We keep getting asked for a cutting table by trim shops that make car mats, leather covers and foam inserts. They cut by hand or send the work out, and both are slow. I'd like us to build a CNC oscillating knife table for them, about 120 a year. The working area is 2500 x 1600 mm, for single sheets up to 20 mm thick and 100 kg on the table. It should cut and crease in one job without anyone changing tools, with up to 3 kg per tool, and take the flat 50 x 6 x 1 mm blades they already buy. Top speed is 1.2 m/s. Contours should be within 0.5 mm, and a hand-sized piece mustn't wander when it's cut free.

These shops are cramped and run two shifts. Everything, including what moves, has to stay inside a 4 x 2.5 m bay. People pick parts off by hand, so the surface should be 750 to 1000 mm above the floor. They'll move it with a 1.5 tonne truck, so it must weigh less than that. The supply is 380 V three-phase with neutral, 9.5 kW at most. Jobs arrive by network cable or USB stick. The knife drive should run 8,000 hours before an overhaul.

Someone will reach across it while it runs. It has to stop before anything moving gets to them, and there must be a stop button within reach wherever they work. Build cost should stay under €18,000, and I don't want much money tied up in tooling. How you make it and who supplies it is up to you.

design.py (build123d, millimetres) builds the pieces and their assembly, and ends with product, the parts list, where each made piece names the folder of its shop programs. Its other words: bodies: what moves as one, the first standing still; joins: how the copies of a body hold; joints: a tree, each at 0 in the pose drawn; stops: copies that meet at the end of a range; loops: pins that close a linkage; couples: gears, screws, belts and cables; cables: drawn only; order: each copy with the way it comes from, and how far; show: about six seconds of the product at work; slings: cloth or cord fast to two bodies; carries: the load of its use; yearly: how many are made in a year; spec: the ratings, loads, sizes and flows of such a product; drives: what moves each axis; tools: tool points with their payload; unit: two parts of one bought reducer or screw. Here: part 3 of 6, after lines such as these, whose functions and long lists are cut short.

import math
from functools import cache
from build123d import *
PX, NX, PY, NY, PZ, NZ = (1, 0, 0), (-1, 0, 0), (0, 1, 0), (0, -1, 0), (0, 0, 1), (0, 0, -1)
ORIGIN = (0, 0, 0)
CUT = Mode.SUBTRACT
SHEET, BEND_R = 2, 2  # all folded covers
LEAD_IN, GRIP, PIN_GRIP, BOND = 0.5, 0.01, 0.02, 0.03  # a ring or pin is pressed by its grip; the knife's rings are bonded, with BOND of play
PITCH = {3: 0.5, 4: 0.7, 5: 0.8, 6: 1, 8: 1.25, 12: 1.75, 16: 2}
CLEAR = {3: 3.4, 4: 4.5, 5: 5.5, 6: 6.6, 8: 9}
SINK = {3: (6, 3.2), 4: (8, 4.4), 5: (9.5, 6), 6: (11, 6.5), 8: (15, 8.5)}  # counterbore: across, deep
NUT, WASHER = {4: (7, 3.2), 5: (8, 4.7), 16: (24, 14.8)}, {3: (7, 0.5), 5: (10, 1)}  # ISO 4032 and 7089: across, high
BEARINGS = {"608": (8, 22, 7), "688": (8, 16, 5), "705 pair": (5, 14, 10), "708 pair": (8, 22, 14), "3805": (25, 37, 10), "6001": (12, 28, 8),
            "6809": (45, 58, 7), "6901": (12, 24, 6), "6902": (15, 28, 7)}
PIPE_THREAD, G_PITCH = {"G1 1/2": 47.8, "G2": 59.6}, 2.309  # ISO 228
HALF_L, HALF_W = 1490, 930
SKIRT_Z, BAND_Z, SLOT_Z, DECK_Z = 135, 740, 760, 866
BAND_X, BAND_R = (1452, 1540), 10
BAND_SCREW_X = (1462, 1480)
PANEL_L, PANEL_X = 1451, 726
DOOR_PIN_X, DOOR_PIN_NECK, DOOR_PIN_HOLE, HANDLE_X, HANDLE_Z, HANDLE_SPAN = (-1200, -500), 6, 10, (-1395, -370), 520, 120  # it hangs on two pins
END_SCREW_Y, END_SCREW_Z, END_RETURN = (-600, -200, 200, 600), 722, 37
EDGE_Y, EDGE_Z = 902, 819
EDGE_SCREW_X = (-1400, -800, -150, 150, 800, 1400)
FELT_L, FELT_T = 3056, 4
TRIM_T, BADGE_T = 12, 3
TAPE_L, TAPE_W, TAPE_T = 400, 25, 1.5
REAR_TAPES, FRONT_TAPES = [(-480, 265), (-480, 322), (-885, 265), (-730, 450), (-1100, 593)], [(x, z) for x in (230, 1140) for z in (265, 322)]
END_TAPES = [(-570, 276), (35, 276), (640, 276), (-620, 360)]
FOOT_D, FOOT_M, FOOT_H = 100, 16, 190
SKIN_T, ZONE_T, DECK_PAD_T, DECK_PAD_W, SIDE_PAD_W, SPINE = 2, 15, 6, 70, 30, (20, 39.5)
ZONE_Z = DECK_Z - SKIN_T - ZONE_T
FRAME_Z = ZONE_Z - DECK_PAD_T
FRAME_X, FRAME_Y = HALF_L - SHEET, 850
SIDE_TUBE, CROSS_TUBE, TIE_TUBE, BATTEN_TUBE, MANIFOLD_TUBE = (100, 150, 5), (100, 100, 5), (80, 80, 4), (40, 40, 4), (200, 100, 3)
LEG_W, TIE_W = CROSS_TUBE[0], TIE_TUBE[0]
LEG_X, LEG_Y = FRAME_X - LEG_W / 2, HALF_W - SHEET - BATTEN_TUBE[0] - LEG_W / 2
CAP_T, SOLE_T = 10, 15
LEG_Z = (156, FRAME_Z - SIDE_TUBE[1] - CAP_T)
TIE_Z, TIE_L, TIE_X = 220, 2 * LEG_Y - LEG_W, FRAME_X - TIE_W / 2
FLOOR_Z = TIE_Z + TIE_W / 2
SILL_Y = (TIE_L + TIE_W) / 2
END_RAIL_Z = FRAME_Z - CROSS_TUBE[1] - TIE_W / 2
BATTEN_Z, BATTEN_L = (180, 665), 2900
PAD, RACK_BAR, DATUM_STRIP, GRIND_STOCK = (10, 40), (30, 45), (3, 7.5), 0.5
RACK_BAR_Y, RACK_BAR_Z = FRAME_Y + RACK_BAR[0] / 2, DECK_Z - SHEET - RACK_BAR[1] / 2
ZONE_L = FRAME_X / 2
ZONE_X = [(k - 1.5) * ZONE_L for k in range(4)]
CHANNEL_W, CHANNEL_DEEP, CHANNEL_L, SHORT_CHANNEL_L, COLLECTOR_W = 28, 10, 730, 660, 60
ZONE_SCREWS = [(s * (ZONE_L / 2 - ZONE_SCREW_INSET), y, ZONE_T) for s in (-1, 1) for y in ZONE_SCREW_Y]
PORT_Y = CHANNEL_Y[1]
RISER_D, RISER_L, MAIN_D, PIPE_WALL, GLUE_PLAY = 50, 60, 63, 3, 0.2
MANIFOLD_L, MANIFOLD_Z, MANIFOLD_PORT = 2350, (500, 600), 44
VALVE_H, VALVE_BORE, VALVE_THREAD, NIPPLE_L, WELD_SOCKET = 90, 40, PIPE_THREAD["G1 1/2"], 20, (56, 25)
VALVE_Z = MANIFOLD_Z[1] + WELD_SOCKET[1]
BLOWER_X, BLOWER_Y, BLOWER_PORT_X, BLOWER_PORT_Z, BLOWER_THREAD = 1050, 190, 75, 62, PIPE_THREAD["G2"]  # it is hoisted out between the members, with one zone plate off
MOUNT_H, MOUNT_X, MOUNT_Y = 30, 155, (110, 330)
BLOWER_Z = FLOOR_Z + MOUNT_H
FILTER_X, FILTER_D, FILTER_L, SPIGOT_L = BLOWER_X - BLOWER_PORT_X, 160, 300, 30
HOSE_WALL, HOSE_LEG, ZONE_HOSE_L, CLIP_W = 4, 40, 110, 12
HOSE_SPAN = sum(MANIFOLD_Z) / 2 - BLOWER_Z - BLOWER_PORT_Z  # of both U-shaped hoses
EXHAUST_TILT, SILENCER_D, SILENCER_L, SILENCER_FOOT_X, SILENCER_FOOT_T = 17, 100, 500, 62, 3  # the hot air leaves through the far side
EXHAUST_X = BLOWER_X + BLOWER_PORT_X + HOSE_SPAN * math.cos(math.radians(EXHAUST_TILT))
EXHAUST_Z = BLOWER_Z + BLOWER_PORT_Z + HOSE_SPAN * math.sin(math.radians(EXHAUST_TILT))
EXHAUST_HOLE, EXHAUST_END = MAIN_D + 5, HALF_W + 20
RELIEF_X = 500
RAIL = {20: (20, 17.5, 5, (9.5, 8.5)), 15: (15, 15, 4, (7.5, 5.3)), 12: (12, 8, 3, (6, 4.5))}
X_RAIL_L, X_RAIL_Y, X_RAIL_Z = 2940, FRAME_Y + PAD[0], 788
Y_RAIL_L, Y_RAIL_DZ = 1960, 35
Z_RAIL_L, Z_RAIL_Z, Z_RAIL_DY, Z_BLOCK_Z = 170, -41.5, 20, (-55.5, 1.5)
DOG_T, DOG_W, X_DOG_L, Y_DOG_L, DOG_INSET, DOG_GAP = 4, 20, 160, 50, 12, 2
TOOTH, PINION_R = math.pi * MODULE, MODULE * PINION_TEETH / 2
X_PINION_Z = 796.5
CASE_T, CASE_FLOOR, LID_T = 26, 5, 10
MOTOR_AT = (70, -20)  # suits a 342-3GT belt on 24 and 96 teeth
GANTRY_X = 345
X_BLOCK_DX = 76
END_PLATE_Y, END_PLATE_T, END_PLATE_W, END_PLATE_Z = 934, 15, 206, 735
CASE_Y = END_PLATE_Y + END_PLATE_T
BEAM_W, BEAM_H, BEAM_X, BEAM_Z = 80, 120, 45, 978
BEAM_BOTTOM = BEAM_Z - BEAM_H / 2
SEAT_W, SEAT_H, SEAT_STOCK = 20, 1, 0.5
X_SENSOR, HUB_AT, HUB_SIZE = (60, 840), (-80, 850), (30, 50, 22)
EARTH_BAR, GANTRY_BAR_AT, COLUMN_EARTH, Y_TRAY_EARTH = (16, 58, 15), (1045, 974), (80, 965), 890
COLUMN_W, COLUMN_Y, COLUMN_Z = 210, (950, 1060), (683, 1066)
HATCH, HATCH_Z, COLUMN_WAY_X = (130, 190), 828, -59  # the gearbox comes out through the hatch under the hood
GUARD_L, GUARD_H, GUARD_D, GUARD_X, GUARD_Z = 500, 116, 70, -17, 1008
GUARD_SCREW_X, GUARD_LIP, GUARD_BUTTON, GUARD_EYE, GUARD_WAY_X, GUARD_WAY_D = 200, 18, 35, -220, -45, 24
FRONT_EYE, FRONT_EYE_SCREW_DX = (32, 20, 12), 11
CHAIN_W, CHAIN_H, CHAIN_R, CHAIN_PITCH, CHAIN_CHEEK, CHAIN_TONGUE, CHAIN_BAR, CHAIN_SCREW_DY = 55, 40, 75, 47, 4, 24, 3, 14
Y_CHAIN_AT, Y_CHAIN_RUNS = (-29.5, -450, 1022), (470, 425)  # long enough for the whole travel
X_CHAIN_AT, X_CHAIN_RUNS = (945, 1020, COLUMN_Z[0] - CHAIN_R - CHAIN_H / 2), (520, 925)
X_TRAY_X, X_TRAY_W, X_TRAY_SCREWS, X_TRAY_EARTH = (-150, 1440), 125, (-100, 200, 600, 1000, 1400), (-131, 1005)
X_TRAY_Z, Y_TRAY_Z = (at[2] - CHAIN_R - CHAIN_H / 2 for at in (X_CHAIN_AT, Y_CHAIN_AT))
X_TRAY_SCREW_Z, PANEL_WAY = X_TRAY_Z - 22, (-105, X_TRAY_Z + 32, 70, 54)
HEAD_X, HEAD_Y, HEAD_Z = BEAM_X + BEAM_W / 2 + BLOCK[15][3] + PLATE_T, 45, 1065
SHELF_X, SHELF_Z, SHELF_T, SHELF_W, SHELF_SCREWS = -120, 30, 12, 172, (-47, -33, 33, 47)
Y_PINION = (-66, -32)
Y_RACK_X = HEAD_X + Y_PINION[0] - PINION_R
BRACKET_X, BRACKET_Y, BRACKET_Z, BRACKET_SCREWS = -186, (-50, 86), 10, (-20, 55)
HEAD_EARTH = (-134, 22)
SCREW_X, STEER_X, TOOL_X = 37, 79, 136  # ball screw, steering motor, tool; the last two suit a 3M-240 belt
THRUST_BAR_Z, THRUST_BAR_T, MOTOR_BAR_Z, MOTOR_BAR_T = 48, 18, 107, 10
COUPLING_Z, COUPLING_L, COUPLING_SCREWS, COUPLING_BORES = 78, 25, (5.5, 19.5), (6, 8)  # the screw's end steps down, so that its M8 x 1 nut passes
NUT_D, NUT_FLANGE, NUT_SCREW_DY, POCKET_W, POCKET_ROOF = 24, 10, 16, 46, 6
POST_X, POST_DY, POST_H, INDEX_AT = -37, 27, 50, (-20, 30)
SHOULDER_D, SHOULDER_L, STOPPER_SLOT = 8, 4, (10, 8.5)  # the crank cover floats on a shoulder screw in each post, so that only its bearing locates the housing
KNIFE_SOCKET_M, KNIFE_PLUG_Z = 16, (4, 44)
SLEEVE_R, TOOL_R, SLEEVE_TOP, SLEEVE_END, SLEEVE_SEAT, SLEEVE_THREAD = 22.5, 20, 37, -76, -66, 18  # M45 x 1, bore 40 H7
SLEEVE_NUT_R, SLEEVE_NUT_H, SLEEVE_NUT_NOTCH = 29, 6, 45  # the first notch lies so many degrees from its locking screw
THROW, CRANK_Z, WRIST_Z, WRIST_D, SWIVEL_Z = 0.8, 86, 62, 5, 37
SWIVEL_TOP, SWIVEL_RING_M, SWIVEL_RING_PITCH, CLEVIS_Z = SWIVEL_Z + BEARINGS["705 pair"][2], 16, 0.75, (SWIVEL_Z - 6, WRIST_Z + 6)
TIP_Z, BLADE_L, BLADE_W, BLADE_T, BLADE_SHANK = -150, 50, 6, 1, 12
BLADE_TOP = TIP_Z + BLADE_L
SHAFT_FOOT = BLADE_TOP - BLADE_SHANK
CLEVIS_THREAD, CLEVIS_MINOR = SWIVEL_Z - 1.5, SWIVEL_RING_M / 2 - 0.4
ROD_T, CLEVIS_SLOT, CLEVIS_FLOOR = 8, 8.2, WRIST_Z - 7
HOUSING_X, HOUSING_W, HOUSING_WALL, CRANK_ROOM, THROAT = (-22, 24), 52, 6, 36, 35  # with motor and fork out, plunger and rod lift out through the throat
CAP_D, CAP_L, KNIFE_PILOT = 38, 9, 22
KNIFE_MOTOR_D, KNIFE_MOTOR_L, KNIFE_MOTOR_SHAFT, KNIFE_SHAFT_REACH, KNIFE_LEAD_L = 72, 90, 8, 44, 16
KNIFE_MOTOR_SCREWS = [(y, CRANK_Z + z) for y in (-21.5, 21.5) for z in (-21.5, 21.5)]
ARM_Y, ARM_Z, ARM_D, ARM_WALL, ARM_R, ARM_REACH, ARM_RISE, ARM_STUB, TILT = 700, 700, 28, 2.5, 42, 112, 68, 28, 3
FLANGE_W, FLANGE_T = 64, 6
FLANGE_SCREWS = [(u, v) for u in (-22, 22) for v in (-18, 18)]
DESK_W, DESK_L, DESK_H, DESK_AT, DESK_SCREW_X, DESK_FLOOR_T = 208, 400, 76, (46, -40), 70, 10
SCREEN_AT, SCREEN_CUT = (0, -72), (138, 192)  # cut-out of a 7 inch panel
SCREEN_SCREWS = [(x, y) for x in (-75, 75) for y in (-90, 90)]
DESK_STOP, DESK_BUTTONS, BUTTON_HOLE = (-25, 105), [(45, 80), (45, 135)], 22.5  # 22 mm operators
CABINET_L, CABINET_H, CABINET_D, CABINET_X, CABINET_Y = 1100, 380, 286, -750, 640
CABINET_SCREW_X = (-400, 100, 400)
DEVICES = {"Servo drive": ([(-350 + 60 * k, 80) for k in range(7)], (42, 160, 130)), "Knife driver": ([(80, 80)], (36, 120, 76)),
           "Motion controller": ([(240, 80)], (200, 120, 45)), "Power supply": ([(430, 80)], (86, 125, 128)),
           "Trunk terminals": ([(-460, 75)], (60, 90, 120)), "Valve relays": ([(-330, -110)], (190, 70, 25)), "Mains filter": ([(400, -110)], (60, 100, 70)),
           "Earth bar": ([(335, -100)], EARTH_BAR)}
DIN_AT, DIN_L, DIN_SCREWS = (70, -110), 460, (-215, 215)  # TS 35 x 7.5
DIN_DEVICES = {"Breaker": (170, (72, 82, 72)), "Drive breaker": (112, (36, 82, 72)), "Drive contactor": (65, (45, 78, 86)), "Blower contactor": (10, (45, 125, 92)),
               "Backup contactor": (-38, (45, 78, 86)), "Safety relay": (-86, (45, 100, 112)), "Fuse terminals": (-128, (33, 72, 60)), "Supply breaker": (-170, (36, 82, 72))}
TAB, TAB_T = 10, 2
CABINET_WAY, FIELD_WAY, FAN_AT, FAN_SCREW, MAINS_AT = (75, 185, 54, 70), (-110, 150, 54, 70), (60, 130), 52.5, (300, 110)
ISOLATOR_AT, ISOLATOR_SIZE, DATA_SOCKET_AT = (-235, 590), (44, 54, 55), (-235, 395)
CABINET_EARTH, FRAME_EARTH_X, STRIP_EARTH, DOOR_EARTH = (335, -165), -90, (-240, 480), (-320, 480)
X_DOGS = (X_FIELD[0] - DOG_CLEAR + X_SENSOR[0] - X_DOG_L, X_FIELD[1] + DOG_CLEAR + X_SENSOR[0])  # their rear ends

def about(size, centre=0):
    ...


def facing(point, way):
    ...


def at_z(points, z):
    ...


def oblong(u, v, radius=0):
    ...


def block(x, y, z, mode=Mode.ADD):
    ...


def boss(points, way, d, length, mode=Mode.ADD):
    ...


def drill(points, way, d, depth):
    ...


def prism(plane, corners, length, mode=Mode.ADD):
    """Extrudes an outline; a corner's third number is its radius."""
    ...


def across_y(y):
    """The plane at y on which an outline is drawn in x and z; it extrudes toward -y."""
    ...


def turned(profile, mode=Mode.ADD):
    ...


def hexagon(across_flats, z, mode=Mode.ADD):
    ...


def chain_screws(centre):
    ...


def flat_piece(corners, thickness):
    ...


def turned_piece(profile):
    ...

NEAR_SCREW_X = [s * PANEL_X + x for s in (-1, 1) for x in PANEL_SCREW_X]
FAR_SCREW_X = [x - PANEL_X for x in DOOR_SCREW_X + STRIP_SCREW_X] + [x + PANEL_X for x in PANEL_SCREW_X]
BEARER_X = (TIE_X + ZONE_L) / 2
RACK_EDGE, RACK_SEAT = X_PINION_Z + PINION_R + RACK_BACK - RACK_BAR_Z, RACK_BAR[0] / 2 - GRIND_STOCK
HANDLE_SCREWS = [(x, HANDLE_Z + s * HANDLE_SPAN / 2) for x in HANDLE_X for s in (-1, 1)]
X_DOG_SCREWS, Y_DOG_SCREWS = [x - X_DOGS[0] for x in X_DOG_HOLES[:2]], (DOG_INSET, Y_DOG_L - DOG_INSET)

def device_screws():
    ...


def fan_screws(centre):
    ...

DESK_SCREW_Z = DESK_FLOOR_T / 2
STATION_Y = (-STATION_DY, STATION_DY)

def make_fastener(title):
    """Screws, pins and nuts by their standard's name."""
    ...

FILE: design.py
def make_ball_nut():
    with BuildPart() as part:
        boss([ORIGIN], PZ, 40, NUT_FLANGE)
        block(about(30), about(40), (0, NUT_FLANGE), Mode.INTERSECT)
        boss([ORIGIN], NZ, NUT_D - 0.04, 40 - NUT_FLANGE)
        drill([(0, 0, NUT_FLANGE)], NZ, 12.1, 40)
        drill([(0, s * NUT_SCREW_DY, 0) for s in (-1, 1)], PZ, CLEAR[4], NUT_FLANGE)
    return part.part


def make_thrust_nut():
    with BuildPart() as part:
        hexagon(13, (2.5, 8))
        boss([ORIGIN], PZ, 12, 3)
        drill([ORIGIN], PZ, 8, 8)
    return part.part


def make_sleeve_nut():
    """Draws the inner rings toward each other: it is set to 2 N m, which preloads the bearings with 200 N, and locked."""
    with BuildPart() as part:
        turned([(SLEEVE_R, 0), (SLEEVE_NUT_R, 0, 0.5), (SLEEVE_NUT_R, SLEEVE_NUT_H, 0.5), (SLEEVE_R, SLEEVE_NUT_H)])
        with PolarLocations(SLEEVE_NUT_R, 4, SLEEVE_NUT_NOTCH):
            Box(4, 6, 12, mode=CUT)
        drill([(0, 0, SLEEVE_NUT_H / 2)], PX, 3, SLEEVE_NUT_R)
    return part.part


def make_coupling():
    with BuildPart() as part:
        low, high = (bore / 2 for bore in COUPLING_BORES)
        turned([(low, 0), (10, 0, 0.5), (10, 10), (8, 10), (8, 15), (10, 15), (10, COUPLING_L, 0.5), (high, COUPLING_L), (high, 11), (low, 11)])
        drill([(0, 0, z) for z in COUPLING_SCREWS], PX, 4, 10)
    return part.part


def make_barrel_sensor(length):
    """Its face is the origin."""
    return turned_piece([(0, 0), (4, 0, 0.5), (4, length - 3), (2.5, length - 3), (2.5, length), (0, length)])


def make_index_sensor():
    with BuildPart() as part:
        block((-6, 25), about(8), (0, 7))
        drill([ORIGIN], PZ, CLEAR[3], 7)
    return part.part


def make_laser():
    return turned_piece([(0, 1), (4, 1), (4, 0), (6, 0, 0.5), (6, LASER_L, 1), (0, LASER_L)])


def make_light_eye():
    with BuildPart() as part:
        turned([(0, -35), (6, -35, 1), (6, 8, 1), (0, 8)])
        hexagon(17, (0, 4))
    return part.part


def make_front_eye():
    length, width, high = FRONT_EYE
    with BuildPart() as part:
        prism(Plane.XY, oblong(about(length), about(width), 2), high)
        boss([(0, 0, high)], PZ, 10, 1)  # lens
        drill([(s * FRONT_EYE_SCREW_DX, 0, 0) for s in (-1, 1)], PZ, CLEAR[3], high)
    return part.part


def make_end_buffer(d, length, m):
    """Its stud points to -z."""
    return turned_piece([(0, -m - 2), (m / 2, -m - 2, 0.6), (m / 2, 0), (d / 2, 0), (d / 2, length, d / 6), (0, length)])


def make_door_pin():
    neck, head = DOOR_PIN_NECK / 2, DOOR_PIN_HOLE / 2 - 0.5
    with BuildPart() as part:
        turned([(0, -7), (2, -7, 0.5), (2, 0), (neck, 0), (neck, SHEET + 0.5), (head, SHEET + 0.5), (head, SHEET + 4, 1), (0, SHEET + 4)])
        hexagon(3, (SHEET + 1.5, SHEET + 4), CUT)
    return part.part


def make_door_handle():
    with BuildPart() as part:
        ends = [(s * HANDLE_SPAN / 2, 0) for s in (-1, 1)]
        with BuildLine(Plane.XZ):
            FilletPolyline(ends[0], (ends[0][0], 35), (ends[1][0], 35), ends[1], radius=15)
        with BuildSketch(), Locations(ends[0]):
            Circle(5)
        sweep()
        drill(at_z(ends, 0), PZ, 5, 12)
    return part.part


def make_data_socket():
    with BuildPart() as part:
        turned([(0, -45), (10, -45), (10, -14), (11, -14), (11, 0), (15, 0), (15, 6, 1), (0, 6)])
        block(about(12), (-1, 8), (-8, 6), CUT)  # RJ45
        block(about(12.5), (-7.5, -2.5), (-4, 6), CUT)  # USB A
    return part.part


def make_knife_socket():
    """Goes in from behind the sheet, whose face is z = 0."""
    r = KNIFE_SOCKET_M / 2
    return turned_piece([(0, -22), (r - 1, -22), (r - 1, -5), (r + 2, -5), (r + 2, -SHEET), (r, -SHEET), (r, 12, LEAD_IN), (0, 12)])


def make_knife_plug():
    r, (low, high) = KNIFE_SOCKET_M / 2, KNIFE_PLUG_Z
    return turned_piece([(r, low), (r + 2, low, LEAD_IN), (r + 2, 17), (r + 1, 17), (r + 1, high - 10), (r - 2, high), (0, high), (0, 12), (r, 12)])


def make_blanking_plug():
    r = THROAT / 2
    return turned_piece([(r - 2, -6), (r, -6, LEAD_IN), (r, 0), (r + 2, 0), (r + 2, 1.5, LEAD_IN), (0, 1.5), (0, 0), (r - 2, 0)])


def make_swivel_ring():
    r = SWIVEL_RING_M / 2
    with BuildPart() as part:
        turned([(5.75, CLEVIS_Z[0]), (r, CLEVIS_Z[0]), (r, CLEVIS_THREAD - 1), (6.9, CLEVIS_THREAD - 1), (6.9, SWIVEL_Z), (5.75, SWIVEL_Z)])
        block(about(14), about(2), (CLEVIS_Z[0], CLEVIS_Z[0] + 1), CUT)  # for its key
    return part.part


def make_operator(head, high):
    """A 22 mm panel operator; the panel's face is z = 0."""
    return turned_piece([(0, -45), (10, -45), (10, -14), (11, -14), (11, 0), (15, 0), (15, 0.25 * high), (9, 0.3 * high), (9, 0.55 * high), (head / 2, 0.55 * high),
                         (head / 2, 0.8 * high), (0.35 * head, high), (0, high)])


def make_isolator():
    w, h, d = ISOLATOR_SIZE
    with BuildPart() as part:
        block(about(w), about(h), (-SHEET - d, -SHEET))
        boss([(0, 0, -SHEET)], PZ, 22, SHEET + 7)
    return part.part


def make_isolator_handle():
    with BuildPart() as part:
        turned([(11, 0), (30, 0), (30, 10, 2), (0, 10), (0, 8), (11, 8)])
        block(about(12), about(50), (10, 30))
    return part.part


def make_gland(thread, flats, cable, high):
    with BuildPart() as part:
        turned([(cable / 2, -8), (thread / 2, -8), (thread / 2, 0.3 * high), (0.55 * flats, 0.3 * high), (0.55 * flats, high, 2), (cable / 2, high)])
        hexagon(flats, (0, 3.5))
        drill([ORIGIN], PZ, cable, high)
    return part.part


def make_grommet():
    w, h = PANEL_WAY[2:]
    with BuildPart() as part:
        prism(Plane.XY.offset(-4), oblong(about(w), about(h), 10), 4)
        prism(Plane.XY, oblong(about(w + 8), about(h + 8), 14), 2)
        prism(Plane.XY.offset(-4), oblong(about(w - 6), about(h - 6), 7), 6, CUT)
    return part.part


def make_cable_bush(hole, length):
    r = hole / 2
    return turned_piece([(r - 2, -length), (r, -length, LEAD_IN), (r, 0), (r + 2, 0), (r + 2, 2), (r - 2, 2, 1)])


def make_ring_lug():
    with BuildPart() as part:
        boss([ORIGIN], PZ, 10, 1)
        block((0, 12), about(5), (0, 1))
        block((9, 18), about(6), (0, 6))
        drill([ORIGIN], PZ, 5.3, 1)
    return part.part


def make_touch_screen():
    with BuildPart() as part:
        prism(Plane.XY, oblong(about(160), about(214), 6), 7)
        prism(Plane.XY.offset(-30), oblong(about(SCREEN_CUT[0] - 2), about(SCREEN_CUT[1] - 2), 3), 30)
        block(about(88), about(154), (6.4, 7), CUT)
        drill(at_z(SCREEN_SCREWS, 0), PZ, 3, 5.5)
    return part.part


def make_device(size):
    """A cased unit with a fixing tab at each end and a raised face."""
    w, h, d = size
    with BuildPart() as part:
        block(about(w), about(h), (0, d - 5))
        block(about(w - 8), about(h - 8), (0, d))
        block(about(min(w, 24)), about(h + 2 * TAB), (0, TAB_T))
        drill([(0, s * (h + TAB) / 2, 0) for s in (-1, 1)], PZ, CLEAR[4], TAB_T)
    return part.part


def make_din_rail():
    with BuildPart() as part:
        half = [(13.5, 0), (13.5, 6.5), (17.5, 6.5), (17.5, 7.5), (12.5, 7.5), (12.5, 1)]
        prism(Plane.YZ.offset(-DIN_L / 2), half + [(-y, z) for y, z in half[::-1]], DIN_L)
        drill([(x, 0, 0) for x in DIN_SCREWS], PZ, CLEAR[4], 1)
    return part.part


def make_din_device(size):
    w, h, d = size
    with BuildPart() as part:
        block(about(w), about(h), (4, d - 18))
        block(about(w), about(45), (4, d))
        block(about(w), about(31), (4, 7.5), CUT)
        block(about(w), about(35), (6.5, 7.5), CUT)
    return part.part


def make_fan():
    with BuildPart() as part:
        prism(Plane.XY, oblong(about(120), about(120), 6), 25)
        drill([ORIGIN], PZ, 114, 25)
        boss([ORIGIN], PZ, 44, 24)
        with Locations((0, 0, 12)), PolarLocations(39, 7):
            Box(40, 22, 2, rotation=(35, 0, 0))
        drill(at_z(fan_screws((0, 0)), 0), PZ, CLEAR[4], 25)
    return part.part


def make_foot():
    r = FOOT_D / 2
    with BuildPart() as part:
        turned([(0, 0), (r, 0, 2), (r, 9), (r - 6, 16), (27, 18), (24, 24), (12, 28), (FOOT_M / 2, 28), (FOOT_M / 2, FOOT_H, 1.5), (0, FOOT_H)])
        hexagon(NUT[FOOT_M][0], (27, 39))  # for the spanner
    return part.part


VALVE_COIL = (60, 70)  # its plug: out from the axis, height


def make_zone_valve():
    """A nipple below, a hose tail above."""
    with BuildPart() as part:
        block(about(44), (20, 82), (10, VALVE_COIL[1]))
        boss([ORIGIN], PZ, 68, VALVE_H)
        boss([ORIGIN], NZ, VALVE_THREAD, NIPPLE_L)
        boss([ORIGIN], PZ, RISER_D, VALVE_H + SPIGOT_L)
        drill([(0, 0, -NIPPLE_L)], PZ, VALVE_BORE, NIPPLE_L + VALVE_H + SPIGOT_L)
    return part.part


def make_relief_valve():
    r, bore = VALVE_THREAD / 2, VALVE_BORE / 2
    return turned_piece([(0, 130), (28, 130, 3), (28, 75), (38, 70), (38, 0), (r, 0), (r, -NIPPLE_L), (bore, -NIPPLE_L), (bore, 60), (0, 60)])


def make_filter():
    """Screws into the blower; its element isn't drawn"""
    r, nipple, tail, bore, lid = FILTER_D / 2, BLOWER_THREAD / 2, MAIN_D / 2, BLOWER_THREAD / 2 - 4, FILTER_L - 50
    return turned_piece([(bore, -NIPPLE_L), (nipple, -NIPPLE_L), (nipple, 0), (42, 0), (42, 20), (r, 20, 10), (r, lid), (r + 4, lid), (r + 4, lid + 30, 8), (42, lid + 30), (42, FILTER_L),
                         (tail, FILTER_L), (tail, FILTER_L + SPIGOT_L), (bore, FILTER_L + SPIGOT_L), (bore, lid + 20), (r - 5, lid + 20), (r - 5, 30), (bore, 30)])


def make_u_hose():
    """One mouth is the origin, the other lies along x."""
    with BuildPart() as part:
        with BuildLine(Plane.XZ):
            Line((0, 0), (0, HOSE_LEG))
            ThreePointArc((0, HOSE_LEG), (HOSE_SPAN / 2, HOSE_LEG + HOSE_SPAN / 2), (HOSE_SPAN, HOSE_LEG))
            Line((HOSE_SPAN, HOSE_LEG), (HOSE_SPAN, 0))
        with BuildSketch():
            Circle(MAIN_D / 2 + HOSE_WALL)
            Circle(MAIN_D / 2, mode=CUT)
        sweep()
    return part.part


def make_hose_clip(pipe):
    hose = pipe + 2 * HOSE_WALL
    with BuildPart() as part:
        boss([ORIGIN], PZ, hose + 1.6, CLIP_W)
        boss([(hose / 2 + 5, -12, CLIP_W / 2)], PY, 10, 24)
        drill([ORIGIN], PZ, hose, CLIP_W)
    return part.part


BLOWER_FEET = [(s * MOUNT_X, y) for s in (-1, 1) for y in MOUNT_Y]
BLOWER_BOX = (-60, 200, 375)  # its cable entry


def make_blower():
    axis, ports = 235, [(s * BLOWER_PORT_X, 0, BLOWER_PORT_Z) for s in (-1, 1)]
    with BuildPart() as part:
        block(about(2 * MOUNT_X + 40), (80, 360), (0, 8))
        boss(ports, PY, 112, 380)
        boss([(0, 30, axis)], PY, 230, 345)
        boss([(0, 370, axis)], PY, 450, 130)
        boss([(0, 500, axis)], PY, 240, 12)
        block(about(-2 * BLOWER_BOX[0]), about(120, BLOWER_BOX[1]), (axis, 400))
        boss(ports[1:], NY, MAIN_D, SPIGOT_L)
        drill([(x, 400, z) for x, _, z in ports], NY, MAIN_D - 2 * PIPE_WALL, 400 + SPIGOT_L)
        drill(ports[:1], PY, BLOWER_THREAD, NIPPLE_L + 2)
        with BuildSketch(across_y(470)):
            with Locations((0, axis)):
                Circle(215)
                Circle(150, mode=CUT)
        extrude(amount=75, mode=CUT)
        drill(at_z(BLOWER_FEET, 0), PZ, CLEAR[8], 8)
    return part.part


SILENCER_FEET = [(s * SILENCER_FOOT_X, EXHAUST_Z - FLOOR_Z - SILENCER_FOOT_T, z) for z in MOUNT_Y for s in (-1, 1)]


def make_silencer():
    """Lies along z, with its feet toward +y."""
    r, pipe, end, foot = SILENCER_D / 2, MAIN_D / 2, EXHAUST_END - BLOWER_Y, EXHAUST_Z - FLOOR_Z
    with BuildPart() as part:
        turned([(0, -SPIGOT_L), (pipe, -SPIGOT_L), (pipe, 0), (r, 0, 5), (r, SILENCER_L, 5), (pipe, SILENCER_L), (pipe, end), (0, end)])
        for z in MOUNT_Y:
            block(about(SILENCER_D - 10), (0, foot), about(SILENCER_FOOT_T, z))
            block(about(2 * SILENCER_FOOT_X + 20), (foot - SILENCER_FOOT_T, foot), about(30, z))
        drill([(0, 0, -SPIGOT_L)], PZ, MAIN_D - 2 * PIPE_WALL, end + SPIGOT_L)
        drill(SILENCER_FEET, PY, CLEAR[5], SILENCER_FOOT_T)
    return part.part


def make_rubber_mount():
    return turned_piece([(0, -10), (4, -10, 0.6), (4, 0), (20, 0), (20, MOUNT_H), (4, MOUNT_H), (4, MOUNT_H - 12), (0, MOUNT_H - 12)])


def make_cable_chain(runs, tongue_inside):
    """The bend lies toward -x about the origin; each end has a tongue with two holes."""
    outer, inner, arc = CHAIN_R + CHAIN_H / 2, CHAIN_R - CHAIN_H / 2, math.pi * CHAIN_R

    def link(s):
        turn = min(max(s - runs[0], 0), arc) / CHAIN_R
        run = runs[0] - s if s < runs[0] else max(s - runs[0] - arc, 0)
        return Location((run - CHAIN_R * math.sin(turn), CHAIN_R * math.cos(turn)), math.degrees(turn))

    pivots = [30 + CHAIN_PITCH * k for k in range(int((sum(runs) + arc - 50) / CHAIN_PITCH) + 1)]
    with BuildSketch() as cheek:
        Circle(outer)
        Circle(inner, mode=CUT)
        Rectangle(outer, 2 * outer, align=(Align.MIN, Align.CENTER), mode=CUT)
        for run, z in zip(runs, (CHAIN_R, -CHAIN_R)):
            with Locations((run / 2, z)):
                Rectangle(run, CHAIN_H)
        with Locations(*map(link, pivots)):
            Circle(6, mode=CUT)
            with Locations((0, CHAIN_H / 2), (0, -CHAIN_H / 2)):
                Rectangle(4, 16, mode=CUT)
    with BuildSketch() as bars:
        with Locations(*[link(s + CHAIN_PITCH / 2) for s in pivots[:-1]]), GridLocations(0, CHAIN_H - CHAIN_BAR - 1.2, 1, 2):
            Rectangle(20, CHAIN_BAR)
    with BuildPart() as part:
        extrude(across_y(CHAIN_W / 2 - 1) * bars.sketch, CHAIN_W - 2, dir=NY)
        for y in (CHAIN_W / 2, CHAIN_CHEEK - CHAIN_W / 2):
            extrude(across_y(y) * cheek.sketch, CHAIN_CHEEK, dir=NY)
        for run, z in zip(runs, (inner if tongue_inside else outer - CHAIN_BAR, -outer)):
            block((run - 15, run + CHAIN_TONGUE), about(CHAIN_W), (z, z + CHAIN_BAR))
            drill([(run + CHAIN_TONGUE / 2, y, z) for y in chain_screws(0)], PZ, CLEAR[4], CHAIN_BAR)
    return part.part


def make_knife_motor():
    r, bore, pilot, cap = KNIFE_MOTOR_D / 2, KNIFE_MOTOR_SHAFT / 2 + 0.05, KNIFE_PILOT / 2 - 0.02, KNIFE_MOTOR_L - 8
    with BuildPart() as part:
        turned([(bore, -2), (pilot, -2), (pilot, 0), (r, 0, 1), (r, cap), (r - 1, cap), (r - 1, cap + 1), (r, cap + 1), (r, KNIFE_MOTOR_L, 2),  # the end cap, behind its seam
                (10, KNIFE_MOTOR_L), (10, KNIFE_MOTOR_L + KNIFE_LEAD_L, 2), (0, KNIFE_MOTOR_L + KNIFE_LEAD_L), (0, 70), (12, 70), (12, 10), (bore, 10)])
        with Locations((0, 0, cap / 2 + 4)), PolarLocations(r, 14):
            Box(14, 6, cap - 12, mode=CUT)  # cooling fins
        drill([(y, z - CRANK_Z, 0) for y, z in KNIFE_MOTOR_SCREWS], PZ, 4, 9)
    return part.part


def make_knife_rotor():
    """The shaft's end is a sliding fit in the cap's bearing, so that no press force goes through the motor."""
    r, end, step = KNIFE_MOTOR_SHAFT / 2, (KNIFE_MOTOR_SHAFT - BOND) / 2, BEARINGS["608"][2] + 1 - KNIFE_SHAFT_REACH
    return turned_piece([(0, -KNIFE_SHAFT_REACH), (end, -KNIFE_SHAFT_REACH, 0.3), (end, step), (r, step), (r, 10.1), (11.5, 10.1), (11.5, 69.9), (0, 69.9)])


def make_blade():
    """The edge runs up from the tip, and is ground from both sides."""
    with BuildPart() as part:
        prism(across_y(BLADE_T / 2), [(-BLADE_W / 2, BLADE_TOP), (-BLADE_W / 2, TIP_Z + 3), (0, TIP_Z), (BLADE_W / 2, SHAFT_FOOT), (BLADE_W / 2, BLADE_TOP)], BLADE_T)
        edge = Vector(BLADE_W / 2, 0, BLADE_L - BLADE_SHANK)
        for s in (-1, 1):
            prism(Plane(origin=Vector(0, 0, TIP_Z) - edge * 0.1, x_dir=PY, z_dir=edge), [(s * 0.03, 0), (s * 0.6, 2), (s * 0.6, -1), (s * 0.03, -1)], 1.08 * edge.length, CUT)
    return part.part


def make_stopper_post():
    with BuildPart() as part:
        hexagon(10, (0, POST_H))
        boss([ORIGIN], NZ, 6, 10)
        drill([(0, 0, POST_H)], NZ, 6, 12)
    return part.part


def make_stopper_screw():
    with BuildPart() as part:
        top = SHOULDER_L + 5.5
        turned([(0, -9), (3, -9, 0.6), (3, 0), (SHOULDER_D / 2, 0), (SHOULDER_D / 2, SHOULDER_L), (6.5, SHOULDER_L), (6.5, top, 0.5), (0, top)])
        hexagon(4, (top - 3.3, top), CUT)
    return part.part


def make_trim_tape():
    return flat_piece(oblong(about(TAPE_L), about(TAPE_W)), TAPE_T)


def make_mat(size, window=None):
    with BuildPart() as part:
        prism(Plane.XY, oblong(about(size[0]), about(size[1]), 20), 8)
        if window:
            prism(Plane.XY, oblong(about(window[0]), about(window[1]), 20), 8, CUT)
    return part.part


# ================================================================ frames of the sub-assemblies; near side, front end and creaser come first
def lying(origin, x, z):
    return Location(Plane(origin=origin, x_dir=x, z_dir=z))


def heads(frame, points, way):
    """Screws whose heads look that way."""
    return [frame * facing(p, way) for p in points]


def on(body, places):
    return [(body, place) for place in places]


def in_each(frames, place):
    """One copy, or a list of them, in each (body, frame)."""
    return [(body, frame * p) for body, frame in frames for p in (place if isinstance(place, list) else [place])]


HERE, HALF_TURN, ALONG_Y, UPRIGHT = Location(), Rot(0, 0, 180), Rot(0, 0, 90), Rot(0, -90, 0)
BASE, SIDES, ENDS = [("frame", HERE)], on("frame", [HALF_TURN, HERE]), on("frame", [HERE, HALF_TURN])
LEGS = on("frame", [side * Pos(x, LEG_Y, 0) for _, side in SIDES for x in (-LEG_X, 0, LEG_X)])
ZONES = on("frame", [side * Pos(x, 0, ZONE_Z) for _, side in SIDES for x in ZONE_X])
BLOWER = [("frame", Pos(BLOWER_X, BLOWER_Y, BLOWER_Z))]
SILENCER = on("frame", [lying((EXHAUST_X, BLOWER_Y, EXHAUST_Z), PX, PY)])
VALVES = in_each(ZONES, Pos(0, PORT_Y, VALVE_Z - ZONE_Z))
CABINET = lying((CABINET_X, CABINET_Y, FLOOR_Z + CABINET_H / 2), NX, PY)
CABINET_BACK = [("frame", CABINET * Pos(0, 0, SHEET))]
WALL = [("frame", lying((HALF_L, ARM_Y, ARM_Z), PY, PX))]
ARM_TOP = Pos(HALF_L + ARM_REACH, ARM_Y, ARM_Z) * Rot(0, TILT, 0) * Pos(0, 0, ARM_RISE)
DESK = [("frame", ARM_TOP * Pos(*DESK_AT, 0))]
DESK_TOP = in_each(DESK, Pos(0, 0, DESK_H))
GANTRY = Pos(GANTRY_X, 0, 0)
BRIDGE, COLUMNS = [("gantry", GANTRY)], on("gantry", [GANTRY * side for _, side in SIDES])
X_RAILS = in_each(SIDES, lying((0, X_RAIL_Y, X_RAIL_Z), PX, PY))
X_BLOCKS = in_each(COLUMNS, [lying((s * X_BLOCK_DX, X_RAIL_Y, X_RAIL_Z), PX, PY) for s in (-1, 1)])
Y_RAILS = in_each(BRIDGE, [lying((BEAM_X + BEAM_W / 2, 0, BEAM_Z + s * Y_RAIL_DZ), PY, PX) for s in (-1, 1)])
X_RACK_AT = in_each(SIDES, lying((0, RACK_BAR_Y + RACK_SEAT, X_PINION_Z + PINION_R), PX, PY))
Y_RACK_AT = in_each(BRIDGE, lying((Y_RACK_X, 0, BEAM_Z + BEAM_H / 2), NY, PZ))
BEAM_FACE = [("gantry", GANTRY * lying((BEAM_X + BEAM_W / 2 - SEAT_H, 0, BEAM_Z), (0, s, 0), PX)) for s in (-1, 1)]  # x runs out to each end
SHOES = in_each(BRIDGE, [Pos(BEAM_X, 0, BEAM_BOTTOM) * side * Pos(0, END_PLATE_Y, 0) for _, side in SIDES])
GUARDS = in_each(BRIDGE, [lying((GUARD_X, s * COLUMN_Y[1], GUARD_Z), PX, (0, s, 0)) for s in (-1, 1)])
HEAD = GANTRY * Pos(HEAD_X, HEAD_Y, HEAD_Z)
CARRIAGE = [("carriage", HEAD)]
STATIONS = on("carriage", [HEAD * Pos(0, y, 0) for y in STATION_Y])


def stations(body, place=HERE):
    return [(f"{body} {k + 1}", frame * place) for k, (_, frame) in enumerate(STATIONS)]


LIFTS, SPINDLES = stations("lift"), stations("ball screw", Pos(SCREW_X, 0, 0))
TOOLS, SLEEVES = stations("lift", Pos(TOOL_X, 0, 0)), stations("sleeve", Pos(TOOL_X, 0, 0))
Z_RAILS = in_each(STATIONS, [lying((0, s * Z_RAIL_DY, Z_RAIL_Z), PZ, PX) for s in (-1, 1)])
LIFT_MOTOR = Pos(SCREW_X, 0, MOTOR_BAR_Z + MOTOR_BAR_T)
STEER_MOTORS = [(body, frame * lying((STEER_X, 0, -POCKET_ROOF), (0, -s, 0), NZ)) for (body, frame), s in zip(LIFTS, (-1, 1))]
STEER_ROTORS = stations("steering rotor", Pos(STEER_X, 0, 0))
KNIFE = SLEEVES[1][1]
HOUSING, KNIFE_SLIDE = [("lift 2", KNIFE)], [("knife", KNIFE)]
CRANK_PIN = KNIFE * lying((-ROD_T / 2, 0, CRANK_Z - THROW), NZ, PX)
KNIFE_MOTOR = KNIFE * lying((HOUSING_X[1], 0, CRANK_Z), PY, PX)

AXES = ("X near", "X far", "Y")
GEARBOXES = in_each(COLUMNS, lying((0, CASE_Y, X_PINION_Z), PZ, PY)) + in_each(CARRIAGE, lying((*Y_PINION, SHELF_Z + SHELF_T), PY, PZ))
X_PHASE, Y_PHASE = (math.degrees(s % TOOTH / PINION_R) for s in (GANTRY_X, HEAD_Y + Y_PINION[1]))  # a tooth stands in the rack's gap
PINIONS = [(f"{axis} pinion", frame * Rot(0, 0, phase)) for axis, (_, frame), phase in zip(AXES, GEARBOXES, (X_PHASE, -X_PHASE, 90 + Y_PHASE))]
AXIS_ROTORS = [(f"{axis} rotor", frame * Pos(*MOTOR_AT, 0)) for axis, (_, frame) in zip(AXES, GEARBOXES)]
LID_TOP = CASE_T + LID_T

# ================================================================ parts list: what each piece is, and the body and place of each copy
PIECES, COPIES, CLINCHED = {}, {}, []
S235, DC01, AL, AL_HARD, AL_SHEET = "mild steel S235", "steel DC01", "aluminium 6061-T6", "aluminium 7075-T6", "aluminium 5052-H32"
WHITE, ORANGE, BLACK, GREY, BRIGHT, STEEL = "#f2f2ec paint", "#ea5a1e paint", "black paint", "#5c6166 paint", "anodised aluminium", "steel"


def made(name, material, finish, copies, **more):
    PIECES[name], COPIES[name] = {"folder": name.lower().replace(" ", "_"), "material": material, "finish": finish, **more}, copies


def bought(name, title, finish, copies, **more):
    PIECES[name], COPIES[name] = {"bought": title, "finish": finish, **more}, copies


def screws(name, title, frames, points, way, finish="blackened steel"):
    bought(name, title, finish, in_each(frames, heads(HERE, points, way)))


def clinched(sheet, screws, grip):
    """A self-clinching nut in that copy of a sheet for each screw, so far under its head."""
    CLINCHED.extend((sheet, nut) for nut in in_each(screws, facing((0, 0, -grip), NZ)))


def pin(name, d, length, frames, point, way):
    bought(name, f"hardened dowel pin ISO 8734 {d} x {length}", STEEL, in_each(frames, facing(point, way)), material="bearing steel 100Cr6")


def bearing(name, size, housings, shafts, z, grams=None, kind="sealed ball bearing"):
    """Two rings; those outside the shop's list have their mass."""
    title = f"BEARING {size}" if grams is None else f"{kind} {size}"
    for ring_name, frames, part in (("outer", housings, 2 / 3), ("inner", shafts, 1 / 3)):
        bought(f"{name} {ring_name}", title, STEEL, in_each(frames, [Pos(0, 0, h) for h in z]), **({"grams": round(grams * part), "material": "bearing steel 100Cr6"} if grams else {}))


def thread(male, d, start, end, pitch=None):
    return {"male": male, "d": d, "pitch": pitch or PITCH[d], "from": list(start), "to": list(end)}


def axial(male, d, z0, z1, pitch=None):
    return [thread(male, d, (0, 0, z0), (0, 0, z1), pitch)]


def placed(name, shape=None):
    shape = shape if shape is not None else make_fastener(PIECES[name]["bought"])
    return [place * shape for _, place in COPIES[name]]


# ---- frame
made("Side beam", S235, GREY, in_each(SIDES, Pos(0, FRAME_Y - SIDE_TUBE[0] / 2, FRAME_Z - SIDE_TUBE[1] / 2)))
made("Cross member", S235, GREY, on("frame", [Pos(k * ZONE_L, 0, FRAME_Z - LEG_W / 2) * ALONG_Y for k in (-1, 0, 1)]))
made("End member", S235, GREY, in_each(ENDS, Pos(LEG_X, 0, FRAME_Z - LEG_W / 2) * ALONG_Y))
made("End rail", S235, GREY, in_each(ENDS, Pos(TIE_X, 0, END_RAIL_Z) * ALONG_Y))
made("Leg", S235, GREY, in_each(LEGS, Pos(0, 0, sum(LEG_Z) / 2) * UPRIGHT))
made("Leg cap", S235, GREY, in_each(LEGS, Pos(0, 0, LEG_Z[1])))
made("Sole plate", S235, GREY, in_each(LEGS, Pos(0, 0, LEG_Z[0] - SOLE_T)))
made("Sill", S235, GREY, on("frame", [Pos(u * LEG_X / 2, v * SILL_Y, TIE_Z) for u, v in ((-1, -1), (1, -1), (1, 1))]))
made("Cabinet sill", S235, GREY, on("frame", [Pos(-LEG_X / 2, SILL_Y, TIE_Z)]))
made("Floor tie", S235, GREY, on("frame", [Pos(k * ZONE_L, 0, TIE_Z) * ALONG_Y for k in (-1, 0, 1)]))
made("End tie", S235, GREY, in_each(ENDS, Pos(TIE_X, 0, TIE_Z) * ALONG_Y))
for name, side in zip(("Batten", "Cabinet batten"), SIDES):
    made(name, S235, GREY, in_each([side], [Pos(0, HALF_W - SHEET - BATTEN_TUBE[0] / 2, z) for z in BATTEN_Z]))
made("Bearer", S235, GREY, on("frame", [Pos(BEARER_X, BLOWER_Y + y, TIE_Z) for y in MOUNT_Y]))
made("Manifold post", S235, GREY, in_each(ENDS, Pos(ZONE_L, 0, (FLOOR_Z + MANIFOLD_Z[0]) / 2) * UPRIGHT))
made("Rail pad", S235, GREY, in_each(SIDES, Pos(0, FRAME_Y + PAD[0] / 2, X_RAIL_Z)))
made("Rack bar", S235, GREY, in_each(SIDES, Pos(0, RACK_BAR_Y, RACK_BAR_Z)))
made("Datum strip", S235, GREY, in_each(SIDES, [Pos(0, X_RAIL_Y + GRIND_STOCK, X_RAIL_Z - RAIL[20][0] / 2), lying((0, FRAME_Y + RACK_BAR[0], RACK_BAR_Z + RACK_EDGE), NX, NZ)]))
made("Deck pad", S235, GREY, on("frame", [Pos(x, 0, ZONE_Z) * ALONG_Y for x in (-ZONE_L, 0, ZONE_L, LEG_X, -LEG_X)]))
made("Side pad", S235, GREY, in_each(SIDES, Pos(0, FRAME_Y - 2 * SIDE_TUBE[2] - SIDE_PAD_W / 2, ZONE_Z)))
made("Spine", S235, GREY, in_each(ENDS, Pos(ZONE_L / 2, 0, ZONE_Z)))
made("End spine", S235, GREY, in_each(ENDS, Pos((ZONE_L + LEG_X) / 2, 0, ZONE_Z)))
bought("Foot", "levelling foot M16 x 160, pad 100", "zinc steel", LEGS, material="steel", grams=900, threads=axial(True, FOOT_M, 40, FOOT_H))
screws("Foot nut", "ISO4032 M16", LEGS, [(0, 0, LEG_Z[0] - SOLE_T)], NZ, "zinc steel")

# ---- vacuum
made("Manifold", S235, GREY, on("frame", [Pos(0, 0, sum(MANIFOLD_Z) / 2)]))
made("Manifold cap", DC01, GREY, in_each(ENDS, lying((MANIFOLD_L / 2, 0, sum(MANIFOLD_Z) / 2), PY, PX)))
made("Zone plate", AL, "aluminium", ZONES)
made("Zone skin", AL_SHEET, "aluminium", in_each(ZONES, Pos(0, 0, ZONE_T)))

screws("Zone screw", "ISO4762 M5x20", ZONES, [(x, y, z - SINK[5][1]) for x, y, z in ZONE_SCREWS], PZ)
made("Felt", "felt", "#8a8e97 felt", on("frame", [Pos(0, 0, DECK_Z)]))
made("Manifold spigot", S235, GREY, on("frame", [facing((FILTER_X, -MANIFOLD_TUBE[0] / 2, sum(MANIFOLD_Z) / 2), NY)]))
RELIEF = on("frame", [facing((RELIEF_X, 0, MANIFOLD_Z[0] - WELD_SOCKET[1]), NZ)])
NIPPLE = axial(True, VALVE_THREAD, 0, -NIPPLE_L, G_PITCH)
bought("Weld socket", "steel half socket G1 1/2, to weld on", GREY, in_each(VALVES + RELIEF, Pos(0, 0, -WELD_SOCKET[1])), material=S235, threads=axial(False, VALVE_THREAD, 0, WELD_SOCKET[1], G_PITCH))
bought("Zone valve", "solenoid vacuum valve G1 1/2 with hose tail 50, 24 V 12 W", "dark grey plastic", VALVES, material="PVC", grams=1300, threads=NIPPLE)
bought("Relief valve", "vacuum relief valve G1 1/2, 200 mbar", "aluminium", RELIEF, material=AL, grams=800, threads=NIPPLE)
made("Riser", "PVC", "grey plastic", in_each(ZONES, Pos(0, PORT_Y, ZONE_T - CHANNEL_DEEP - RISER_L)))
bought("Zone hose", "wire-reinforced EPDM vacuum hose 50 x 110", "black rubber", in_each(VALVES, Pos(0, 0, VALVE_H)), material="rubber")
bought("Zone hose clip", "worm-drive hose clip 50 to 70", "zinc steel", in_each(COPIES["Zone hose"], [Pos(0, 0, z - CLIP_W / 2) for z in (SPIGOT_L / 2, ZONE_HOSE_L - SPIGOT_L / 2)]), material="steel", grams=25)
bought("Blower", "side-channel blower 380 V 5.5 kW with thermal cut-out, inlet G2", "#aeb4b8 paint", BLOWER, material=AL, grams=72000,
       threads=[thread(False, BLOWER_THREAD, (-BLOWER_PORT_X, 0, BLOWER_PORT_Z), (-BLOWER_PORT_X, NIPPLE_L + 2, BLOWER_PORT_Z), G_PITCH)])
bought("Filter", "vacuum inlet filter G2 with hose tail 63", BLACK, in_each(BLOWER, lying((-BLOWER_PORT_X, 0, BLOWER_PORT_Z), PZ, NY)), material="steel", grams=3500, threads=axial(True, BLOWER_THREAD, 0, -NIPPLE_L, G_PITCH))
bought("Suction hose", "wire-reinforced EPDM vacuum hose 63 x 390", "black rubber", in_each(COPIES["Filter"], Pos(0, 0, FILTER_L)), material="rubber")
bought("Exhaust hose", "wire-reinforced silicone hot-air hose 63 x 390", "black rubber", in_each(BLOWER, lying((BLOWER_PORT_X, 0, BLOWER_PORT_Z), PX, NY) * Rot(0, 0, EXHAUST_TILT)), material="silicone")
bought("Hose clip", "worm-drive hose clip 60 to 80", "zinc steel", in_each(COPIES["Suction hose"] + COPIES["Exhaust hose"], [Pos(x, 0, (SPIGOT_L - CLIP_W) / 2) * Rot(0, 0, -90) for x in (0, HOSE_SPAN)]),
       material="steel", grams=30)
bought("Silencer", "exhaust silencer 63, on feet, with tail pipe", BLACK, SILENCER, material="steel", grams=3500)
screws("Silencer screw", "ISO4762 M5x10", SILENCER, SILENCER_FEET, NY)
bought("Exhaust bush", "silicone sleeve grommet 68, bore 64", "black rubber", on("frame", [facing((EXHAUST_X, HALF_W, EXHAUST_Z), PY)]), material="silicone")
bought("Blower mount", "anti-vibration mount 40 x 30, M8", "black rubber", in_each(BLOWER, [Pos(x, y, -MOUNT_H) for x, y in BLOWER_FEET]), grams=80,
       threads=axial(True, 8, 0, -10) + axial(False, 8, MOUNT_H, MOUNT_H - 12))
screws("Blower screw", "ISO4762 M8x16", BLOWER, at_z(BLOWER_FEET, 8), PZ)

# ---- panels and trim
made("Side panel", DC01, WHITE, in_each(SIDES[:1], [Pos(s * PANEL_X, HALF_W, SKIRT_Z) for s in (-1, 1)]))
made("Blower panel", DC01, WHITE, on("frame", [Pos(PANEL_X, HALF_W, SKIRT_Z)]))
for name in ("Cabinet door", "Cable panel"):
    made(name, DC01, WHITE, on("frame", [Pos(-PANEL_X, HALF_W, SKIRT_Z)]))
made("Front panel", DC01, WHITE, in_each(ENDS[:1], Pos(HALF_L, 0, SKIRT_Z)))
made("Rear panel", DC01, WHITE, in_each(ENDS[1:], Pos(HALF_L, 0, SKIRT_Z)))
bought("Side panel screw", "ISO7380 M4x8", WHITE, on("frame", [side * facing((x, HALF_W, z), PY) for (_, side), row in zip(SIDES, (NEAR_SCREW_X, FAR_SCREW_X)) for x in row for z in BATTEN_Z]))
screws("End panel screw", "ISO7380 M4x8", ENDS, [(HALF_L, y, z) for y in END_SCREW_Y for z in (TIE_Z, END_SCREW_Z)], PX, WHITE)
screws("Handle screw", "ISO7380 M5x10", BASE, [(x, HALF_W - SHEET, z) for x, z in HANDLE_SCREWS], NY)
bought("Door handle", "bow handle 10 x 120, M5", "black plastic", on("frame", [lying((x, HALF_W, HANDLE_Z), PZ, PY) for x in HANDLE_X]), material=AL,
       threads=[thread(False, 5, (s * HANDLE_SPAN / 2, 0, 0), (s * HANDLE_SPAN / 2, 0, 12)) for s in (-1, 1)])
bought("Door pin", "keyhole stud M4, neck 6", "zinc steel", on("frame", [facing((x, HALF_W - SHEET, BATTEN_Z[1]), PY) for x in DOOR_PIN_X]), material="steel", threads=axial(True, 4, 0, -7))
made("Band", DC01, WHITE, in_each(ENDS, Pos(BAND_X[1], 0, BAND_Z)))
made("Band cap", DC01, WHITE, in_each(ENDS, [Pos(BAND_X[1], 0, BAND_Z) * across_y(y).location for y in (SHEET - HALF_W, HALF_W)]))
screws("Band screw", "ISO7380 M4x8", ENDS, [(x, s * RACK_BAR_Y, DECK_Z) for x in BAND_SCREW_X for s in (-1, 1)], PZ, WHITE)
made("Edge cover", DC01, WHITE, in_each(SIDES, Pos(0, EDGE_Y, DECK_Z)))
screws("Edge screw", "ISO7380 M4x8", SIDES, [(x, RACK_BAR_Y, DECK_Z) for x in EDGE_SCREW_X], PZ, WHITE)
made("X dog", S235, WHITE, on("frame", [lying((x, s * EDGE_Y, X_SENSOR[1]), PX, (0, s, 0)) for s in (-1, 1) for x in X_DOGS]))
screws("X dog screw", "ISO10642 M4x10", COPIES["X dog"], [(x, 0, DOG_T) for x in X_DOG_SCREWS], PZ, WHITE)
for name in ("Rear side trim", "Front side trim"):
    made(name, "ABS", ORANGE, on("frame", [across_y(y).location for y in (-HALF_W - TAPE_T, HALF_W + TAPE_T + TRIM_T)]))
made("End trim", "ABS", ORANGE, on("frame", [Plane.YZ.offset(HALF_L + TAPE_T).location]))
TAPED = [(trim, panel, plane.location * Pos(*at)) for trim, panel, plane, strips in (
    ("Rear side trim-1", "Side panel-2", across_y(-HALF_W), REAR_TAPES), ("Rear side trim-2", "Cabinet door-1", across_y(HALF_W + TAPE_T), REAR_TAPES),
    ("Front side trim-1", "Side panel-1", across_y(-HALF_W), FRONT_TAPES), ("Front side trim-2", "Blower panel-1", across_y(HALF_W + TAPE_T), FRONT_TAPES),
    ("End trim-1", "Front panel-1", Plane.YZ.offset(HALF_L), END_TAPES)) for at in strips]
bought("Trim tape", "double-sided acrylic foam tape 25 x 1.5, cut to 400", "#8a8d90 foam", on("frame", [place for _, _, place in TAPED]), material="foam", grams=11)
made("X tray", DC01, WHITE, on("frame", [Pos(0, HALF_W, X_TRAY_Z)]))
screws("X tray screw", "ISO7380 M4x8", BASE, [(x, HALF_W + SHEET, X_TRAY_SCREW_Z) for x in X_TRAY_SCREWS], PY, WHITE)
MAT_Z = DECK_Z + FELT_T
bought("Black mat", "foam mat, work", "#26262a foam", on("frame", [Pos(770, 200, MAT_Z)]), material="foam", prop=True, grams=400)
bought("Mat offcut", "foam mat offcut, work", "#4d1740 foam", on("frame", [Pos(1110, -580, MAT_Z)]), material="foam", prop=True, grams=40)
bought("Purple mat", "purple foam mat, work", "#4d1740 foam", on("frame", [Pos(1150, -230, MAT_Z)]), material="foam", prop=True, grams=80)
bought("Tan mat", "tan foam mat, work", "#a08c66 foam", on("frame", [Pos(1150, 330, MAT_Z)]), material="foam", prop=True, grams=160)

# ---- console
made("Console arm", S235, BLACK, on("frame", [Pos(HALF_L, ARM_Y, ARM_Z)]))
made("Arm socket", S235, BLACK, in_each(WALL, Pos(0, 0, FLANGE_T)))
made("Arm flange", S235, WHITE, WALL + on("frame", [ARM_TOP * Pos(0, 0, -FLANGE_T)]))
bought("Arm bush", "sleeve grommet 23, bore 19", "black rubber", on("frame", [ARM_TOP * Pos(0, 0, ARM_STUB)]), material="rubber")
screws("Arm screw", "ISO7380 M5x16", WALL, at_z(FLANGE_SCREWS, FLANGE_T), PZ, WHITE)
made("Console floor", AL, WHITE, DESK)
screws("Desk flange screw", "ISO7380 M5x16", [("frame", ARM_TOP)], at_z(FLANGE_SCREWS, -FLANGE_T), NZ, WHITE)
made("Console", DC01, WHITE, in_each(DESK_TOP, Rot(0, 180, 0)))
screws("Console screw", "ISO7380 M4x10", in_each(DESK, [HERE, HALF_TURN]), [(s * DESK_SCREW_X, DESK_L / 2, DESK_SCREW_Z) for s in (-1, 1)], PY, WHITE)
SCREEN = in_each(DESK_TOP, Pos(*SCREEN_AT, 0))
bought("Touch screen", "7 inch touch panel 24 V 6 W", "#2b6c98 plastic", SCREEN, material="ABS", grams=700, threads=[thread(False, 3, (x, y, 0), (x, y, 5.5)) for x, y in SCREEN_SCREWS])
screws("Screen screw", "ISO7380 M3x6", SCREEN, at_z(SCREEN_SCREWS, -SHEET), NZ)
OPERATOR_THREAD = axial(True, 22, 0, -14, 1)
bought("Stop button", "emergency stop button 22 mm, two NC contacts", "#c4202c plastic",
       in_each(GUARDS, facing((GUARD_L / 2, 0, GUARD_D - GUARD_BUTTON), PX)) + in_each(DESK_TOP, Pos(*DESK_STOP, 0)), material="PA6", grams=70, threads=OPERATOR_THREAD)
bought("Push button", "push button 22 mm, start and reset", "#2f9a58 plastic", in_each(DESK_TOP, [Pos(*p, 0) for p in DESK_BUTTONS]), material="PA6", grams=40, threads=OPERATOR_THREAD)
bought("Isolator", "rotary isolator switch, four-pole, 400 V 32 A", "dark grey plastic", on("frame", [lying((ISOLATOR_AT[0], HALF_W, ISOLATOR_AT[1]), PX, PY)]), material="PA6 V0", grams=200, threads=axial(True, 22, 0, 7, 1))
bought("Isolator handle", "lockable handle, central nut M22 x 1", "#c4202c plastic", COPIES["Isolator"], material="PA6 V0", grams=40, threads=axial(False, 22, 0, 8, 1))
bought("Data socket", "panel feed-through 22 mm, Ethernet RJ45 and USB", "black plastic", on("frame", [lying((DATA_SOCKET_AT[0], HALF_W, DATA_SOCKET_AT[1]), NX, PY)]), material="PA6", grams=40, threads=OPERATOR_THREAD)
bought("Operator nut", "ring nut M22 x 1", "black plastic", in_each(COPIES["Stop button"] + COPIES["Push button"] + COPIES["Data socket"], facing((0, 0, -SHEET), NZ)),
       material="PA6", grams=3, threads=axial(False, 22, 0, 6, 1))

# ---- cabinet
made("Cabinet", "galvanised steel DX51D", "zinc steel", [("frame", CABINET)])
screws("Cabinet screw", "ISO4762 M5x10", [("frame", CABINET)], [(x, SHEET - CABINET_H / 2, SILL_Y - CABINET_Y) for x in CABINET_SCREW_X], PY)
RATINGS = {"Servo drive": ("AC servo drive 220 V, up to 400 W, 9 A peak, with brake output, quick-stop input and braking resistor", 900), "Knife driver": ("brushless motor driver 24 V 15 A", 400),
           "Motion controller": ("motion controller, 8 axes, 24 V 10 W", 900), "Power supply": ("power supply 220 V to 24 V 480 W", 1500),
           "Trunk terminals": ("terminal strip, 36 ways, with earth terminals", 700), "Valve relays": ("relay module, 12 channels, 24 V", 350),
           "Mains filter": ("mains filter, single-phase, 16 A", 700), "Breaker": ("circuit breaker, four-pole, D32", 500),
           "Drive breaker": ("circuit breaker, two-pole, C16", 250), "Supply breaker": ("circuit breaker, two-pole, C6", 250), "Fuse terminals": ("four fuse terminals, 24 V: 10, 5, 3 and 2 A", 100),
           "Drive contactor": ("contactor 18 A, 24 V coil, mirror contact", 400), "Backup contactor": ("contactor 18 A, 24 V coil, mirror contact", 400),
           "Blower contactor": ("contactor 25 A with overload relay, 24 V coil", 650),
           "Safety relay": ("safety relay 24 V, for stop buttons and three light beams, with instant and delayed outputs", 350), "Earth bar": ("earth bar, 6 ways, one wire each", 80)}
for name, (places, _) in DEVICES.items():
    bought(name, RATINGS[name][0], "dark grey plastic", in_each(CABINET_BACK, [Pos(x, y, 0) for x, y in places]), grams=RATINGS[name][1])
for name, (x, _) in DIN_DEVICES.items():
    bought(name, RATINGS[name][0] + ", with rail clip", "light grey plastic", in_each(CABINET_BACK, Pos(DIN_AT[0] + x, DIN_AT[1], 0)), grams=RATINGS[name][1])
screws("Device screw", "ISO7380 M4x6", CABINET_BACK, at_z(device_screws(), TAB_T), PZ, "zinc steel")
bought("DIN rail", "DIN rail TS 35 x 7.5", "zinc steel", in_each(CABINET_BACK, Pos(*DIN_AT, 0)), material="steel")
screws("DIN screw", "ISO7380 M4x6", COPIES["DIN rail"], [(x, 0, 1) for x in DIN_SCREWS], PZ, "zinc steel")
bought("Fan", "fan 120 x 25, 24 V 3 W", "black plastic", on("frame", [CABINET * lying((CABINET_L / 2 - SHEET, *FAN_AT), PY, NX)]), grams=160)
screws("Fan screw", "ISO4762 M4x30", COPIES["Fan"], at_z(fan_screws((0, 0)), 25), PZ, "zinc steel")
bought("Mains gland", "cable gland M25", "black plastic", on("frame", [CABINET * facing((MAINS_AT[0], -CABINET_H / 2, MAINS_AT[1]), NY)]), material="PA6", grams=25, threads=axial(True, 25, 0, -8, 1.5))
bought("Mains gland nut", "gland nut M25", "black plastic", in_each(COPIES["Mains gland"], facing((0, 0, -SHEET), NZ)), material="PA6", grams=4, threads=axial(False, 25, 0, 6, 1.5))
bought("Grommet", "grommet 70 x 54", "black rubber", on("frame", [*(CABINET * lying((-CABINET_L / 2, y, z), PZ, NX) for y, z, _, _ in (CABINET_WAY, FIELD_WAY)),
                                                                 lying((PANEL_WAY[0], HALF_W - SHEET, PANEL_WAY[1]), PX, NY)])
       + in_each(BRIDGE, Pos(COLUMN_WAY_X, X_CHAIN_AT[1], COLUMN_Z[0] + SHEET)), material="rubber")
bought("Cable bush", "sleeve grommet 20, bore 16", "black rubber", on("frame", [facing((TIE_X - TIE_W / 2, ARM_Y, ARM_Z), NX)]), material="rubber")

# ---- earth: a stud in each sheet that mains cables pass, and a screw in the frame; one wire each, on masked faces
EARTHED = ("Cabinet-1", "Cable panel-1", "Cabinet door-1", "Chain bracket-1", "X tray-1", "Y tray-1", "Column cover-1", "Column cover-2")
EARTH_STUDS = (on("frame", [CABINET * Pos(*CABINET_EARTH, 0) * HALF_TURN, *(lying((x, HALF_W, z), NZ, NY) for x, z in (STRIP_EARTH, DOOR_EARTH))])
               + in_each(CARRIAGE, lying((*HEAD_EARTH, BRACKET_Z), NY, PZ)) + on("frame", [lying((*X_TRAY_EARTH, X_TRAY_Z - SHEET), NY, PZ)])
               + in_each(BRIDGE, lying((Y_CHAIN_AT[0], Y_TRAY_EARTH, Y_TRAY_Z - SHEET), PY, PZ)) + in_each(COLUMNS, lying((*COLUMN_EARTH, COLUMN_Z[0]), PY, PZ)))
EARTH_LUGS = in_each(EARTH_STUDS, Pos(0, 0, SHEET)) + on("frame", [Pos(FRAME_EARTH_X, SILL_Y, FLOOR_Z) * HALF_TURN])
bought("Beam earth bar", RATINGS["Earth bar"][0], "brass", in_each(BRIDGE, lying((BEAM_X - BEAM_W / 2, *GANTRY_BAR_AT), NY, NX)), material="brass C360", grams=RATINGS["Earth bar"][1])
screws("Earth bar screw", "ISO7380 M4x8", COPIES["Beam earth bar"], [(0, s * (EARTH_BAR[1] + TAB) / 2, TAB_T) for s in (-1, 1)], PZ, "zinc steel")
